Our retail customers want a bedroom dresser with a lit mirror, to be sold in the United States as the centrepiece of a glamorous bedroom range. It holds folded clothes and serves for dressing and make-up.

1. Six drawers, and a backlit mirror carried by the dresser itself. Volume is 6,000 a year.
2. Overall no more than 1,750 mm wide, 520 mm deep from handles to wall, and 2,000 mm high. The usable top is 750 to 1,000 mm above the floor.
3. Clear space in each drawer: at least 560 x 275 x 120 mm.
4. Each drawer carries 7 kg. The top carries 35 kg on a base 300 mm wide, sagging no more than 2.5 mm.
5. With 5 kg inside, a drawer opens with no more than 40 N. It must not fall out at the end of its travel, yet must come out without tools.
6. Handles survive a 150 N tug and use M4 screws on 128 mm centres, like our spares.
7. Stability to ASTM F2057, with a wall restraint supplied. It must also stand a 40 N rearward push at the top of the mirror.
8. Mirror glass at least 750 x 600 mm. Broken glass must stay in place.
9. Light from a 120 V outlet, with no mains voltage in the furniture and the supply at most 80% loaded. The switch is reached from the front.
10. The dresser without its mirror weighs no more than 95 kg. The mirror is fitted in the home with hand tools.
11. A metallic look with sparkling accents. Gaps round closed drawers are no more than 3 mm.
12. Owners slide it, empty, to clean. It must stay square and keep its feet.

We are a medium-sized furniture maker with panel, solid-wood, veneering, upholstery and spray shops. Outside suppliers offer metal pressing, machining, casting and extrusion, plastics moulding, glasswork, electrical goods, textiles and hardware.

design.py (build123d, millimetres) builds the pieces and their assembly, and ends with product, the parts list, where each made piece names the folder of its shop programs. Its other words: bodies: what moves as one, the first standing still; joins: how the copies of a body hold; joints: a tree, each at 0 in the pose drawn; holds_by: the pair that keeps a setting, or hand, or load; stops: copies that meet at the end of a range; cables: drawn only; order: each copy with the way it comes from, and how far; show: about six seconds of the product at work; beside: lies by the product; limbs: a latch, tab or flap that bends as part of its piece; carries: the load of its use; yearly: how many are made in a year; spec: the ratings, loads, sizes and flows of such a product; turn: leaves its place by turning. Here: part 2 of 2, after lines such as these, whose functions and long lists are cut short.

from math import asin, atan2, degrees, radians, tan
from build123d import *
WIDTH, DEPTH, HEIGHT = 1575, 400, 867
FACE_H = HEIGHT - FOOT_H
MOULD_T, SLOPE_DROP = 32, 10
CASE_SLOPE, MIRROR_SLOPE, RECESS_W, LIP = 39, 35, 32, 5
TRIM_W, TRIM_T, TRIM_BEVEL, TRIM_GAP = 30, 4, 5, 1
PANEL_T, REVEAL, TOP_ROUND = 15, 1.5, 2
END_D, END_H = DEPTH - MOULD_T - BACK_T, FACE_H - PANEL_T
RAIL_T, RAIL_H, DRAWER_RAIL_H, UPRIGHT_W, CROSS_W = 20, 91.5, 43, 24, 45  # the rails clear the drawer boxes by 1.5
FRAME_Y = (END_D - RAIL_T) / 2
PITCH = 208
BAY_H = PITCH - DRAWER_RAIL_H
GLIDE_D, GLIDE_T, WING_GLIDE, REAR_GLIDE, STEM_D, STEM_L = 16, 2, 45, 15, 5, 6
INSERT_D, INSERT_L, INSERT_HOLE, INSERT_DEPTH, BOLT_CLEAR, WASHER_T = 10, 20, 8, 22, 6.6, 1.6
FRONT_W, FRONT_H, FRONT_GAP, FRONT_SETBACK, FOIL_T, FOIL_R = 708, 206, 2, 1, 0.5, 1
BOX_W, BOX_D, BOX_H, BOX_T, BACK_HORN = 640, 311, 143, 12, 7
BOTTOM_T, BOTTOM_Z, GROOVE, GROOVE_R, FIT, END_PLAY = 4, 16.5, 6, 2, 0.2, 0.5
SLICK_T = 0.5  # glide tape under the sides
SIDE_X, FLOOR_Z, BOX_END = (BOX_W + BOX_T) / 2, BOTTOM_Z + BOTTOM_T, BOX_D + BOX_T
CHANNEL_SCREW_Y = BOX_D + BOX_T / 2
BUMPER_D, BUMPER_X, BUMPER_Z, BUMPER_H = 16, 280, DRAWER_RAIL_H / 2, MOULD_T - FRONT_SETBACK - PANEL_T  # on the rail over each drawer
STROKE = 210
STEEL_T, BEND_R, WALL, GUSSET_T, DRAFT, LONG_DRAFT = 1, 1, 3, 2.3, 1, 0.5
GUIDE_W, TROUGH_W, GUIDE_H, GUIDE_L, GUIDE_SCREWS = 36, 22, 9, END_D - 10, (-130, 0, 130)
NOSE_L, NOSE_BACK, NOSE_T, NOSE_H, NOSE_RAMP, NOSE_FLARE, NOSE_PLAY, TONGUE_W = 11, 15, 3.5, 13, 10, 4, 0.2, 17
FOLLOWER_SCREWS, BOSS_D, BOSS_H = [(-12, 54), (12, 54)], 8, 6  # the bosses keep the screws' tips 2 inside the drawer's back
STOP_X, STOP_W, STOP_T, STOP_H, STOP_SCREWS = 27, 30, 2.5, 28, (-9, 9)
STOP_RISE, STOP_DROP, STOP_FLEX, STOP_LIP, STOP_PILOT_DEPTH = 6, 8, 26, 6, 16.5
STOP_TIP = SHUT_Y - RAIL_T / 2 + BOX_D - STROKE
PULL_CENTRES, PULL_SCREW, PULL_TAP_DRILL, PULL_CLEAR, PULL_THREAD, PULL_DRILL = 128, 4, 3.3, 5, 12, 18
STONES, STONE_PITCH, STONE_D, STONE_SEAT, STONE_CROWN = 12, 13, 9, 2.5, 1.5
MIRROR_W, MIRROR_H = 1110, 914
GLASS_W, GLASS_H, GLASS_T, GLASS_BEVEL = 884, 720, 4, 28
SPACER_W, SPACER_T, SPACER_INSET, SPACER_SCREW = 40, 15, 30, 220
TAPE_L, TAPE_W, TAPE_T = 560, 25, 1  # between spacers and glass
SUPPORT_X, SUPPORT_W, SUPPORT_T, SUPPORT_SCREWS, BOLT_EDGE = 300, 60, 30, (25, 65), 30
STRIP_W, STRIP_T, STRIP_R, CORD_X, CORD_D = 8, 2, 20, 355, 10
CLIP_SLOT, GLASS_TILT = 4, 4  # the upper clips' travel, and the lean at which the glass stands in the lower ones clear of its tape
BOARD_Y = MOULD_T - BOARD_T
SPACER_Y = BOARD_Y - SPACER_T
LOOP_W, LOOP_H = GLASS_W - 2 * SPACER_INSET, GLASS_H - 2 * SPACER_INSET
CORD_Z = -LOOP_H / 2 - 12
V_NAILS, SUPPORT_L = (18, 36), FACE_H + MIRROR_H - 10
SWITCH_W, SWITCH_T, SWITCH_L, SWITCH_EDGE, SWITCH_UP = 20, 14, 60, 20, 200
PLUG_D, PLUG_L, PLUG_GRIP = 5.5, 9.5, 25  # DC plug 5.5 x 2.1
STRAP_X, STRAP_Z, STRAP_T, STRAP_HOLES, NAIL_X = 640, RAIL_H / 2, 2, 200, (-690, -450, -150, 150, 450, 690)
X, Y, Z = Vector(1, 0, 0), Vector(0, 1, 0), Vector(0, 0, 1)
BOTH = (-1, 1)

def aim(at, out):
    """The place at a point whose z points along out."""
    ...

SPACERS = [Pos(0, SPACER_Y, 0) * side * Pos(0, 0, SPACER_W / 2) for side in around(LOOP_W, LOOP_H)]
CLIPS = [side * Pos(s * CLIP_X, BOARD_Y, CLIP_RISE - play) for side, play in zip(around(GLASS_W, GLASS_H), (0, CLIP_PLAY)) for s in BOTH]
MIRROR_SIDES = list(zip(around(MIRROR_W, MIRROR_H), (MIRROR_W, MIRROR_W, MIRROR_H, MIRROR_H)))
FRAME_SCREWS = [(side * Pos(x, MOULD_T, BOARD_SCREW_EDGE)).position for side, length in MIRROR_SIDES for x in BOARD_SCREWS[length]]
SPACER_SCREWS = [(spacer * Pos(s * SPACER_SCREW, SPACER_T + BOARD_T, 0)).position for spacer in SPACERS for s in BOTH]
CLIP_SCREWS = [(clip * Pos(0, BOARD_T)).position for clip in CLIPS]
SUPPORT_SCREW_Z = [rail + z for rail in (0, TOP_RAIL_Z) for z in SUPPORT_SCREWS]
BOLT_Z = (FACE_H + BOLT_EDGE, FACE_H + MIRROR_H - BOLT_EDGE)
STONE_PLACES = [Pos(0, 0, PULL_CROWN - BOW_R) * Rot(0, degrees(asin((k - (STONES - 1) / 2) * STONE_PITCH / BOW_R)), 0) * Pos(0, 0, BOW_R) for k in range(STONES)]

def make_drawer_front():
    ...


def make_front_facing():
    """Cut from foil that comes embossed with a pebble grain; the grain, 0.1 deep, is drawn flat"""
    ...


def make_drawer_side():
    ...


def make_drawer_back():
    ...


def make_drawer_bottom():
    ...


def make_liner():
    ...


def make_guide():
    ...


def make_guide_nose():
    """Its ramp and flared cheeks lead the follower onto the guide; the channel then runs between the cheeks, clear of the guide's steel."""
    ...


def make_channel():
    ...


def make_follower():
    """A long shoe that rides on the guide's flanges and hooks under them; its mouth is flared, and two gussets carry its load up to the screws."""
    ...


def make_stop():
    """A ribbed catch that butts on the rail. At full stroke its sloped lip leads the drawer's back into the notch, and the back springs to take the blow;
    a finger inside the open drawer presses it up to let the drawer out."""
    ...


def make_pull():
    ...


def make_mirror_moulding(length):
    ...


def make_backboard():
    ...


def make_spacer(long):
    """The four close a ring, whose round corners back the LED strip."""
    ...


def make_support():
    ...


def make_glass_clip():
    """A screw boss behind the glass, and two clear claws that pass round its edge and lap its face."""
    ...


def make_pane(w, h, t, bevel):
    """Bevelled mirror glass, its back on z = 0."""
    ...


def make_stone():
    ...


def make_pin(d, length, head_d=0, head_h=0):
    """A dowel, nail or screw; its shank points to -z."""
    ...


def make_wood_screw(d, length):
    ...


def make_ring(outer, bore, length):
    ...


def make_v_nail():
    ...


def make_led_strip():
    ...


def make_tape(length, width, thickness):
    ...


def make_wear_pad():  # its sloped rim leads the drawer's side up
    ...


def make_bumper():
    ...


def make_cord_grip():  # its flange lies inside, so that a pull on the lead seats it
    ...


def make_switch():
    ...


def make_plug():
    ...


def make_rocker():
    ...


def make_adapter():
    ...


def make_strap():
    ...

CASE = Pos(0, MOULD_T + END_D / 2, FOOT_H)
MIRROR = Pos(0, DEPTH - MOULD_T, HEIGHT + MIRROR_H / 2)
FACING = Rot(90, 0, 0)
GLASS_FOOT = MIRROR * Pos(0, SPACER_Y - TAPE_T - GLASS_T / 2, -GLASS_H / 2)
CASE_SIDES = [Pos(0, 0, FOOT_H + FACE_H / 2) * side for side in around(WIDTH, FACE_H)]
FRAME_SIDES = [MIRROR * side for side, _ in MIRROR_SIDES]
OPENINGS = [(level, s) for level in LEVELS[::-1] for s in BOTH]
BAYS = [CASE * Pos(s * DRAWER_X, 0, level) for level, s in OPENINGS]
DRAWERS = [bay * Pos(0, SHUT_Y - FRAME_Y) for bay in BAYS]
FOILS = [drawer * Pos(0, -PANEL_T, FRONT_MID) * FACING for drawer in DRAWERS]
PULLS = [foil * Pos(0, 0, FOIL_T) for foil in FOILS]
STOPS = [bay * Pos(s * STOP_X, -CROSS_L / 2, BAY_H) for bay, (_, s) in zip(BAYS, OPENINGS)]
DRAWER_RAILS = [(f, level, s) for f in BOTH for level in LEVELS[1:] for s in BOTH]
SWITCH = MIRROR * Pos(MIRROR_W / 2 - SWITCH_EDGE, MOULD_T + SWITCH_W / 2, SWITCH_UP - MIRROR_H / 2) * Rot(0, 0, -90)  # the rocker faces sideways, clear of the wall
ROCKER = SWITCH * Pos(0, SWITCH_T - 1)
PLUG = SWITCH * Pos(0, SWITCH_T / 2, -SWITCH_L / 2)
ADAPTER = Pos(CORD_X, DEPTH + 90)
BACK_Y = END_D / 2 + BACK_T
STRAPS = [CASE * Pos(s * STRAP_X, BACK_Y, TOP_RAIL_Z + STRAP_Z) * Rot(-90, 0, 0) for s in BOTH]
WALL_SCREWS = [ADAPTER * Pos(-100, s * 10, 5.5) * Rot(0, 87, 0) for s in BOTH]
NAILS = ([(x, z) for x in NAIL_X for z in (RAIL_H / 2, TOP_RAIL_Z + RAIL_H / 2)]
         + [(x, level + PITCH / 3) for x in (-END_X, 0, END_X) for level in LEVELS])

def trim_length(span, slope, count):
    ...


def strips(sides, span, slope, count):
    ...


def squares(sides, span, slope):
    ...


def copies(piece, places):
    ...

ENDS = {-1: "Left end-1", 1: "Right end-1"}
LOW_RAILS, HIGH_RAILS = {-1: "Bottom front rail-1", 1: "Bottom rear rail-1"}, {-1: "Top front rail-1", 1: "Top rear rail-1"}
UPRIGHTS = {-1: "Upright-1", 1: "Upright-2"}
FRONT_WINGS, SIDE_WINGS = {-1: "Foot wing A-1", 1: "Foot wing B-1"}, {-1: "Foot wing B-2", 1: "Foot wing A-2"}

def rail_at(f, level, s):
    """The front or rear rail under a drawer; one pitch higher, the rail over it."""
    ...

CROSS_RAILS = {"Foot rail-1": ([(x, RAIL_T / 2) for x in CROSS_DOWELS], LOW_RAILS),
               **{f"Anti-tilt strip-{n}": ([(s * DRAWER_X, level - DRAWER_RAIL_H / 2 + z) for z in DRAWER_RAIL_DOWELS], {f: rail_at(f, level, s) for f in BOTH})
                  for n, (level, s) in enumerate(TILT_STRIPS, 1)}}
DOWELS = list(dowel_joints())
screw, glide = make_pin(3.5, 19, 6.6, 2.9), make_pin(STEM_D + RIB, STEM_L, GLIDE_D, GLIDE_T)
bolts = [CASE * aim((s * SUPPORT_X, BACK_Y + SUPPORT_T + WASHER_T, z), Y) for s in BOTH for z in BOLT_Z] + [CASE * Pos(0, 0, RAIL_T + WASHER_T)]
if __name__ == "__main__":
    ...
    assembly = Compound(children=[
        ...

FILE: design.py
        *strips(CASE_SIDES[:2], WIDTH, CASE_SLOPE, 3),  # Case trim long
        *strips(CASE_SIDES[2:], FACE_H, CASE_SLOPE, 2),  # Case trim short
        *copies(make_guide(), BAYS),  # Guide
        *copies(make_guide_nose(), [bay * Pos(0, -GUIDE_L / 2) for bay in BAYS]),  # Guide nose

        *copies(screw, [bay * Pos(0, y, NOSE_T if y < 0 else STEEL_T) for bay in BAYS for y in GUIDE_SCREWS]),  # Guide screw
        *copies(make_stop(), STOPS),  # Stop
        *copies(screw, [stop * aim((x, STOP_T, DRAWER_RAIL_H / 2), Y) for stop in STOPS for x in STOP_SCREWS]),  # Stop screw
        *copies(make_wear_pad(), [bay * Pos(s * SIDE_X, -FRAME_Y) for bay in BAYS for s in BOTH]),  # Wear pad
        *copies(make_bumper(), [bay * aim((s * BUMPER_X, -END_D / 2, BAY_H + BUMPER_Z), -Y) for bay in BAYS for s in BOTH]),  # Bumper
        *copies(make_drawer_front(), DRAWERS),  # Drawer front
        *copies(make_front_facing(), FOILS),  # Front facing
        *copies(make_drawer_side(), [drawer * Pos(s * SIDE_X, BOX_D / 2) * Rot(0, 0, 180 * (s > 0)) for drawer in DRAWERS for s in BOTH]),  # Drawer side
        *copies(make_tape(BOX_T, BOX_D, SLICK_T), [drawer * Pos(s * SIDE_X, BOX_D / 2, GLIDE_T) for drawer in DRAWERS for s in BOTH]),  # Glide tape
        *copies(make_drawer_back(), [drawer * Pos(0, BOX_D) for drawer in DRAWERS]),  # Drawer back
        *copies(make_drawer_bottom(), [drawer * Pos(0, 0, BOTTOM_Z) for drawer in DRAWERS]),  # Drawer bottom
        *copies(make_liner(), [drawer * Pos(0, BOX_D / 2, FLOOR_Z) for drawer in DRAWERS[:2]]),  # Liner
        *copies(make_channel(), [drawer * Pos(0, 0, BOTTOM_Z) for drawer in DRAWERS]),  # Channel
        *copies(screw, [drawer * aim((0, CHANNEL_SCREW_Y, BOTTOM_Z - STEEL_T), -Z) for drawer in DRAWERS]),  # Channel screw
        *copies(make_follower(), [drawer * Pos(0, BOX_END) for drawer in DRAWERS]),  # Follower
        *copies(screw, [drawer * aim((x, BOX_END + WALL + BOSS_H, z), Y) for drawer in DRAWERS for x, z in FOLLOWER_SCREWS]),  # Follower screw
        *copies(make_pull(), PULLS),  # Pull
        *copies(make_stone(), [pull * seat for pull in PULLS for seat in STONE_PLACES]),  # Stone
        *copies(make_pin(4, 25, 8, 3.1), [pull * aim((s * PULL_CENTRES / 2, 0, -PANEL_T - FOIL_T), -Z) for pull in PULLS for s in BOTH]),  # Pull screw
        *copies(make_mirror_moulding(MIRROR_W), FRAME_SIDES[:2]),  # Mirror rail
        *copies(make_mirror_moulding(MIRROR_H), FRAME_SIDES[2:]),  # Mirror stile
        *copies(make_v_nail(), [side * Pos(at - length / 2, MOULD_T, at) * Rot(-90, 0, -90) for side, (_, length) in zip(FRAME_SIDES, MIRROR_SIDES) for at in V_NAILS]),  # V-nail
        *strips(FRAME_SIDES[:2], MIRROR_W, MIRROR_SLOPE, 2),  # Mirror trim long
        *strips(FRAME_SIDES[2:], MIRROR_H, MIRROR_SLOPE, 2),  # Mirror trim short
        *copies(make_pane(TRIM_W, TRIM_W, TRIM_T, TRIM_BEVEL), squares(CASE_SIDES, WIDTH, CASE_SLOPE) + squares(FRAME_SIDES, MIRROR_W, MIRROR_SLOPE)),  # Trim square
        MIRROR * make_backboard(),  # Backboard-1
        *copies(make_spacer(long=True), [MIRROR * place for place in SPACERS[:2]]),  # Long spacer
        *copies(make_spacer(long=False), [MIRROR * place for place in SPACERS[2:]]),  # Short spacer
        *copies(make_wood_screw(3.5, 20), [MIRROR * aim(p, Y) for p in FRAME_SCREWS]),  # Frame screw
        *copies(make_wood_screw(3.5, 16), [MIRROR * aim(p, Y) for p in SPACER_SCREWS]),  # Spacer screw
        *copies(make_tape(TAPE_L, TAPE_W, TAPE_T), [MIRROR * place * FACING for place in SPACERS]),  # Mirror tape
        MIRROR * Pos(0, SPACER_Y - TAPE_T) * FACING * make_pane(GLASS_W, GLASS_H, GLASS_T, GLASS_BEVEL),  # Mirror glass-1
        *copies(make_glass_clip(), [MIRROR * clip * FACING for clip in CLIPS]),  # Glass clip
        *copies(screw, [MIRROR * aim(p, Y) for p in CLIP_SCREWS]),  # Clip screw
        MIRROR * Pos(0, SPACER_Y + SPACER_T / 2) * make_led_strip(),  # LED strip-1
        MIRROR * aim((CORD_X, BOARD_Y, CORD_Z), -Y) * make_cord_grip(),  # Cord grip-1
        SWITCH * make_switch(),  # Switch-1
        ROCKER * Rot(-10, 0, 0) * make_rocker(),  # Switch rocker-1
        PLUG * make_plug(),  # Plug-1
        ADAPTER * make_adapter(),  # Adapter-1
        *copies(make_support(), [CASE * Pos(s * SUPPORT_X, BACK_Y) for s in BOTH]),  # Support
        *copies(make_pin(4.2, 50, 8, 3.5), [CASE * aim((s * SUPPORT_X, BACK_Y + SUPPORT_T, z), Y) for s in BOTH for z in SUPPORT_SCREW_Z]),  # Support screw
        *copies(make_ring(INSERT_D, 6, INSERT_L), [CASE * aim((s * SUPPORT_X, BACK_Y, z), -Y) for s in BOTH for z in BOLT_Z] + [CASE * aim((0, 0, 0), -Z)]),  # Insert
        *copies(make_ring(12, 6.4, WASHER_T), [bolt * Pos(0, 0, -WASHER_T) for bolt in bolts]),  # Washer
        *copies(make_pin(6, 50, 10.5, 3.3), bolts[:4]),  # Bolt
        bolts[4] * make_pin(6, 35, 10.5, 3.3),  # Foot bolt-1
        *copies(make_strap(), STRAPS),  # Tip strap
        *copies(make_pin(4.2, 22, 11, 3), [strap * Pos(0, 0, STRAP_T) for strap in STRAPS]),  # Strap screw
        *copies(make_pin(4.2, 65, 11, 3), WALL_SCREWS),  # Wall screw
    ])


# ---- Product

def each(piece, count, group=1):
    """The names of a piece's copies, taken count at a time."""
    return [f"{piece}-{(group - 1) * count + k}" for k in range(1, count + 1)]


def put(names, way=None, travel=40):
    step = {"put": [names] if isinstance(names, str) else names}
    return {**step, "from": way, "travel": travel} if way else step

def doweled(*names, groups=None):
    """Glue in the dowels for these pieces, and push them on."""
    way = next(way for _, second, _, way, _ in DOWELS if second == names[0] and (not groups or way == Y))
    pins = [f"Dowel-{n}" for n, (_, second, _, along, _) in enumerate(DOWELS, 1) if second in names and along == way]
    return [put(pins, way), *[put(group, way) for group in groups or [list(names)]]]


def frame_steps(f):
    left, right = ([f"Drawer rail-{n}" for n, (frame, _, s) in enumerate(DRAWER_RAILS, 1) if (frame, s) == (f, side)] for side in BOTH)
    return [put(UPRIGHTS[f]), *doweled(*left), *doweled(*right), *doweled(LOW_RAILS[f]), *doweled(HIGH_RAILS[f])]


def guide_steps(n):
    """On the bench, where the driver is free, the guide is screwed to the strip under its drawer."""
    return [put(f"Anti-tilt strip-{n + 2}"), put(f"Guide-{n}", Z), put(f"Guide nose-{n}", -Y, 80), put(each("Guide screw", 3, n), Z)]


def drawer_steps(n):
    return [put(f"Drawer front-{n}"), put(f"Front facing-{n}", -Y), put(each("Drawer side", 2, n), -Z, 200), put(f"Drawer bottom-{n}", Y, 340), put(f"Drawer back-{n}", Z, 160),
            put(each("Glide tape", 2, n), -Z), put(f"Channel-{n}", Y), put(f"Channel screw-{n}", -Z), put(f"Follower-{n}", Y), put(each("Follower screw", 2, n), Y),
            *[put(f"Liner-{n}", Z, 160)] * (n <= 2), put(f"Pull-{n}", -Y), put(each("Pull screw", 2, n), Y), put(each("Stone", STONES, n), -Y)]


def drawer_glue(n):
    front, back, bottom = f"Drawer front-{n}", f"Drawer back-{n}", f"Drawer bottom-{n}"
    return ([(side, board) for side in each("Drawer side", 2, n) for board in (front, back, bottom)] + [(bottom, front), (bottom, back)]
            + [(f"Front facing-{n}", front), *zip(each("Glide tape", 2, n), each("Drawer side", 2, n))]
            + [(f"Liner-{n}", bottom)] * (n <= 2) + [(stone, f"Pull-{n}") for stone in each("Stone", STONES, n)])


def made(folder, material, finish=None):
    return {"folder": folder, "material": material, "finish": finish or material}


def glass(w, h, t=TRIM_T, backing=""):
    return {"bought": f"bevelled mirror glass {w:.0f} x {h} x {t}{backing}", "material": "glass", "finish": "chrome"}


def washer_head(length):
    return {"bought": f"washer-head wood screw 4.2 x {length}", "material": "steel", "finish": "zinc steel",
            "threads": [{"male": True, "d": 4.2, "pitch": -1.8, "from": [0, 0, 0], "to": [0, 0, -length]}]}


def on(place, at, way):
    return ["case", (place * Pos(at)).position, way]


SILVER, PEARL, IVORY = "#c4bdb3 paint", "#cbc6c1", "#f1eee6 paint"
SIX = range(1, 7)
CASE_MOULDINGS = ["Bottom moulding-1", "Top moulding-1", *each("Side moulding", 2)]
MIRROR_MOULDINGS = each("Mirror rail", 2) + each("Mirror stile", 2)
SPACER_NAMES = each("Long spacer", 2) + each("Short spacer", 2)
CASE_TRIM = each("Case trim long", 6) + each("Case trim short", 4) + each("Trim square", 4)
MIRROR_TRIM = each("Mirror trim long", 4) + each("Mirror trim short", 4) + each("Trim square", 4, 2)
GLUED = [
    *dict.fromkeys((first, second) for first, second, *_ in DOWELS),
    *[(f"Dowel-{n}", piece) for n, joint in enumerate(DOWELS, 1) for piece in joint[:2]],
    *[(rail, stile) for frame in (CASE_MOULDINGS, MIRROR_MOULDINGS) for rail in frame[:2] for stile in frame[2:]],
    ("Top moulding-1", "Top-1"),
    *[(FRONT_WINGS[s], SIDE_WINGS[s]) for s in BOTH],
    *zip(each("Foot block", 4) * 2, [*SIDE_WINGS.values(), *each("Rear foot", 2), *FRONT_WINGS.values(), LOW_RAILS[1], LOW_RAILS[1]]),
    # The trim lies on a film of neutral-cure mirror adhesive, and LED strip and switch on their own tape; neither layer is drawn
    *zip(CASE_TRIM, [CASE_MOULDINGS[k] for k in (0, 0, 0, 1, 1, 1, 2, 2, 3, 3, 0, 0, 1, 1)]),
    *zip(MIRROR_TRIM, [MIRROR_MOULDINGS[k] for k in (0, 0, 1, 1, 2, 2, 3, 3, 0, 0, 1, 1)]),
    # The spacers are only screwed to the backboard, so that they come off with the glass and bare the LED strip
    *[pair for spacer, tape in zip(SPACER_NAMES, each("Mirror tape", 4)) for pair in ((spacer, tape), (tape, "Mirror glass-1"), (spacer, "LED strip-1"))],
    ("Switch-1", "Mirror stile-2"),
    *[pair for n in SIX for pair in drawer_glue(n)],
]
PRESSED = [
    *zip(each("Floor glide", 7), each("Foot wing A", 2) + each("Rear foot", 2) + each("Foot wing B", 2) + ["Centre foot-1"]),
    *[(name, rail_at(-1, level + rise, s)) for piece, rise in (("Wear pad", 0), ("Bumper", PITCH)) for n, (level, s) in enumerate(OPENINGS, 1) for name in each(piece, 2, n)],
    ("Cord grip-1", "Backboard-1"),
]

product = {
    "name": "Six-drawer dresser with backlit mirror",
    "yearly": 6000,
    "pieces": {
        "Left end": made("left_end", "MDF", SILVER),
        "Right end": made("right_end", "MDF", SILVER),
        "Top": made("top", "MDF", SILVER),
        "Bottom front rail": made("bottom_front_rail", "pine"),
        "Bottom rear rail": made("bottom_rear_rail", "pine"),
        "Top front rail": made("top_front_rail", "pine"),
        "Top rear rail": made("top_rear_rail", "pine"),
        "Upright": made("upright", "pine"),
        "Drawer rail": made("drawer_rail", "pine"),
        "Foot rail": made("foot_rail", "pine"),
        "Anti-tilt strip": made("anti_tilt_strip", "pine"),
        "Counterweight": made("counterweight", "mild steel S235", "black paint"),
        "Back": made("back", "MDF"),
        "Bottom moulding": made("bottom_moulding", "pine", SILVER),
        "Top moulding": made("top_moulding", "pine", SILVER),
        "Side moulding": made("side_moulding", "pine", SILVER),
        "Foot wing A": made("foot_wing_a", "pine", SILVER),
        "Foot wing B": made("foot_wing_b", "pine", SILVER),
        "Rear foot": made("rear_foot", "pine", SILVER),
        "Foot block": made("foot_block", "plywood"),
        "Centre foot": made("centre_foot", "pine", SILVER),
        "Guide": made("guide", "galvanised steel DX51D", "zinc steel"),
        "Channel": made("channel", "galvanised steel DX51D", "zinc steel"),
        "Guide nose": made("guide_nose", "acetal (POM)", "white plastic"),
        "Stop": made("stop", "acetal (POM)", "white plastic"),
        "Follower": made("follower", "acetal (POM)", "white plastic"),
        "Drawer front": made("drawer_front", "MDF", f"{PEARL} paint"),
        "Front facing": made("front_facing", "PVC", f"{PEARL} plastic"),
        "Drawer side": made("drawer_side", "plywood"),
        "Drawer back": made("drawer_back", "plywood"),
        "Drawer bottom": made("drawer_bottom", "plywood"),
        "Liner": made("liner", "felt", "black felt"),
        "Pull": made("pull", "zinc", "chrome"),
        "Mirror rail": made("mirror_rail", "pine", SILVER),
        "Mirror stile": made("mirror_stile", "pine", SILVER),
        "Backboard": made("backboard", "MDF", IVORY),
        "Long spacer": made("long_spacer", "MDF", IVORY),
        "Short spacer": made("short_spacer", "MDF", IVORY),
        "Support": made("support", "pine"),
        "Glass clip": made("glass_clip", "PC", "clear"),
        "Mirror glass": glass(GLASS_W, GLASS_H, GLASS_T, " with safety backing film"),
        "Case trim long": glass(trim_length(WIDTH, CASE_SLOPE, 3), TRIM_W),
        "Case trim short": glass(trim_length(FACE_H, CASE_SLOPE, 2), TRIM_W),
        "Mirror trim long": glass(trim_length(MIRROR_W, MIRROR_SLOPE, 2), TRIM_W),
        "Mirror trim short": glass(trim_length(MIRROR_H, MIRROR_SLOPE, 2), TRIM_W),
        "Trim square": glass(TRIM_W, TRIM_W),
        "Stone": {"bought": "foil-backed glass chaton 9 mm", "material": "glass", "finish": "clear"},
        "Dowel": {"bought": "fluted beech dowel 8 x 30", "material": "beech", "finish": "beech"},
        "Nail": {"bought": "nail 1.6 x 20", "material": "steel", "finish": "zinc steel"},
        "V-nail": {"bought": "V-nail 12 mm for mitred frames", "material": "steel", "finish": "zinc steel"},
        "Floor glide": {"bought": "nylon glide 16 x 2 with a ribbed push-in stem", "material": "PA6", "finish": "white plastic"},
        "Wear pad": {"bought": "PTFE glide 16 x 2 with a ribbed push-in stem", "material": "PTFE", "finish": "white plastic"},
        "Glide tape": {"bought": "self-adhesive UHMW-PE drawer glide tape 12 x 0.5", "material": "UHMW-PE", "finish": "white plastic"},
        "Mirror tape": {"bought": "double-sided mirror mounting tape 25 x 1", "material": "foam", "finish": "white plastic"},
        "Bumper": {"bought": "rubber buffer 16 x 16 with a ribbed push-in stem", "material": "rubber", "finish": "black rubber"},
        "Block screw": {"bought": "TAPPING 4.2x35"},
        "Weight screw": {"bought": "TAPPING 4.2x45"},
        "Support screw": {"bought": "TAPPING 4.2x50"},
        "Stop screw": {"bought": "TAPPING 3.5x19"},
        "Guide screw": {"bought": "TAPPING 3.5x19"},
        "Channel screw": {"bought": "TAPPING 3.5x19"},
        "Clip screw": {"bought": "TAPPING 3.5x19"},
        "Follower screw": {"bought": "TAPPING 3.5x19"},
        "Frame screw": {"bought": "WOOD 3.5x20"},
        "Spacer screw": {"bought": "WOOD 3.5x16"},
        "Pull screw": {"bought": "ISO7045 M4x25"},
        "Bolt": {"bought": "ISO7380 M6x50"},
        "Foot bolt": {"bought": "ISO7380 M6x35"},
        "Washer": {"bought": "ISO7089 M6"},
        "Insert": {"bought": "screw-in insert for wood M6 x 20", "material": "zinc", "finish": "zinc steel",
                   "threads": [{"male": True, "d": INSERT_D, "pitch": -2.5, "from": [0, 0, 0], "to": [0, 0, INSERT_L]},
                               {"male": False, "d": 6, "pitch": 1, "from": [0, 0, 0], "to": [0, 0, INSERT_L]}]},
        "Tip strap": {"bought": "furniture anti-tip strap 25 x 240", "material": "PA6", "finish": "white plastic"},
        "Strap screw": washer_head(22),
        "Wall screw": washer_head(65),
        "LED strip": {"bought": "self-adhesive LED strip 12 V 14 W, 2.9 m, white", "finish": "white plastic", "grams": 60},
        "Cord grip": {"bought": "strain-relief bush for a 10 mm hole", "material": "PA6", "finish": "white plastic"},
        "Switch": {"bought": "inline rocker switch 12 V 3 A with a 5.5 x 2.1 DC socket", "finish": "black plastic", "grams": 15},
        "Switch rocker": {"bought": "inline rocker switch 12 V 3 A with a 5.5 x 2.1 DC socket", "finish": "black plastic", "grams": 2},
        "Plug": {"bought": "DC plug 5.5 x 2.1, moulded on the adapter's lead", "finish": "black plastic", "grams": 5},
        "Adapter": {"bought": "plug-in Class 2 power adapter 120 V AC to 12 V DC 24 W, double insulated, fused and short-circuit proof", "finish": "black plastic", "grams": 120},
    },
    "bodies": {
        "case": [],
        **{f"drawer {n}": [name for step in drawer_steps(n) for name in step["put"]] for n in SIX},
        "rocker": ["Switch rocker-1"],
    },
    "joins": [
        *[[*pair, "glue"] for pair in GLUED],
        *[[*pair, "press"] for pair in PRESSED],
        ["Plug-1", "Switch-1", "press"],  # it slides in by hand, and the socket's contact spring grips it
    ],
    "joints": [
        *[{"name": f"drawer {n}", "type": "slide", "on": "case", "moves": f"drawer {n}", "at": DRAWERS[n - 1].position, "axis": -Y, "range": [0, STROKE]} for n in SIX],
        {"name": "switch", "type": "hinge", "on": "case", "moves": "rocker", "at": ROCKER.position, "axis": -Y, "range": [0, 20], "holds_by": ["Switch-1", "Switch rocker-1"]},
    ],
    "stops": [{"joint": f"drawer {n}", "at": at, "between": pair} for n in SIX for at, pair in ((0, [f"Drawer front-{n}", f"Bumper-{2 * n}"]), (STROKE, [f"Drawer back-{n}", f"catch {n}"]))],
    "limbs": [{"name": f"catch {n}", "of": f"Stop-{n}", "box": [[-STOP_W, STOP_FLEX / 2, -STOP_H], [STOP_W, STOP_TIP + 2 * STOP_LIP, STOP_H]],
               "at": (STOPS[n - 1] * Pos(0, STOP_FLEX / 2, STOP_RISE - 1.5)).position, "axis": X, "range": [0, 9]} for n in SIX],
    "cables": [
        *[{"d": 1.8, "finish": colour, "through": [on(MIRROR, (CORD_X - 2 * CORD_D, SPACER_Y + SPACER_T / 2 + 2 * s, -LOOP_H / 2 - 1), X), on(MIRROR, (CORD_X + s, BOARD_Y - 5, CORD_Z), Y),
                                                   on(MIRROR, (CORD_X + s, MOULD_T + 5, CORD_Z), Y), on(SWITCH, (s, SWITCH_T / 2, SWITCH_L / 2), -Z)]} for s, colour in zip(BOTH, ("red plastic", "black plastic"))],
        *[{"d": 1.8, "finish": colour, "through": [on(PLUG, (s, 0, -PLUG_GRIP), -Z), on(CASE, (MIRROR_W / 2 - SWITCH_EDGE, BACK_Y + SWITCH_W / 2 - s, RAIL_H), -Z), on(ADAPTER, (37.5, s, 15), -X)]}
          for s, colour in zip(BOTH, ("red plastic", "black plastic"))],
    ],
    "order": [
        *frame_steps(-1), put(each("Stop", 6), Y), put(each("Stop screw", 12), Y),
        *[{"group": f"guide {n}", "steps": guide_steps(n)} for n in SIX],
        *doweled(*CROSS_RAILS, groups=[["Foot rail-1", *each("Anti-tilt strip", 2)], *[f"@guide {n}" for n in SIX]]),
        {"group": "rear frame", "steps": frame_steps(1)}, *doweled(*[rails[1] for _, rails in CROSS_RAILS.values()], groups=["@rear frame"]),
        *[step for name in (*ENDS.values(), "Top-1", *CASE_MOULDINGS, *FRONT_WINGS.values(), *SIDE_WINGS.values(), *each("Rear foot", 2)) for step in doweled(name)],
        put(each("Foot block", 4), -Z, 120), put(each("Block screw", 4), -Z), put(each("Block screw", 4, 2), -Y),
        put(each("Counterweight", 4), -Z, 200), {"put": each("Weight screw", 12), "path": [-Y * 60, -Z * 200]},
        {"group": "centre foot", "steps": [put("Centre foot-1"), put("Insert-5", Z)]}, put("@centre foot", -Z),
        *[{"put": [name], "path": [Z * 130, X * 150, Y * DEPTH]} for name in ("Washer-5", "Foot bolt-1")],
        put(each("Floor glide", 7), -Z), put(each("Wear pad", 12), Z), put(each("Bumper", 12), -Y),
        *[step for n in SIX for step in ({"group": f"drawer {n}", "steps": drawer_steps(n)}, put(f"@drawer {n}", -Y, DEPTH))],
        put("Back-1", Y), put(each("Nail", len(NAILS)), Y), put(CASE_TRIM, -Y),
        {"group": "light", "steps": [put("Backboard-1"), put(SPACER_NAMES[:2], -Y), put(SPACER_NAMES[2:], -Y), put(each("Spacer screw", 8), Y), put("LED strip-1", -Y), put("Cord grip-1", -Y),
                                     put(each("Glass clip", 2), -Y), put(each("Clip screw", 2), Y), put(each("Mirror tape", 4), -Y),
                                     # The glass is stood in the lower clips, leaning forward, centred, and swung back onto its tape
                                     {"put": ["Mirror glass-1"], "turn": {"at": GLASS_FOOT.position, "axis": X, "angle": GLASS_TILT}, "path": [Z * 10, -Y * 40]},
                                     put(each("Glass clip", 2, 2), Z), put(each("Clip screw", 2, 2), Y)]},
        {"group": "mirror", "steps": [put("Mirror rail-1"), put(each("Mirror stile", 2), Z), put("Mirror rail-2", Z, 80), put(each("V-nail", 8), Y), put(each("Insert", 4), Y),
                                      put(MIRROR_TRIM, -Y), put("@light", Y), put(each("Frame screw", 12), Y), put(["Switch-1", "Switch rocker-1"], Y),
                                      put(each("Support", 2), Y), put(each("Washer", 4), Y), put(each("Bolt", 4), Y)]},
        put("@mirror", Y, 60), put(each("Support screw", 8), Y), put(each("Tip strap", 2), Y), put(each("Strap screw", 2), Y), put(each("Wall screw", 2), Z), put("Plug-1", -Z), put("Adapter-1", Z),
    ],
    "beside": each("Wall screw", 2),
    "show": [
        {"move": {"switch": 20}, "seconds": 0.4}, {"light": True, "seconds": 0.8},
        {"move": {"drawer 1": STROKE}, "seconds": 1.2}, {"move": {"drawer 1": 0, "drawer 4": STROKE}, "seconds": 1.2},
        {"move": {"drawer 4": 0, "drawer 5": STROKE}, "seconds": 1.2}, {"move": {"drawer 5": 0}, "seconds": 1.2},
    ],
    "carries": [{"on": ["Top-1"], "newtons": 400}, {"on": [f"Drawer bottom-{n}" for n in SIX], "newtons": 6 * 80}],
    "spec": {"size": [WIDTH, None, HEIGHT + MIRROR_H], "volts": 12, "watts": 14, "mates": [["Pull-1", "holes 128"]],
             "loads": [{"joint": "drawer 3", "newtons": 200}, {"on": "Pull-3", "newtons": 200, "way": -Y}, {"on": "Mirror rail-2", "newtons": 50, "way": Y}]},
}
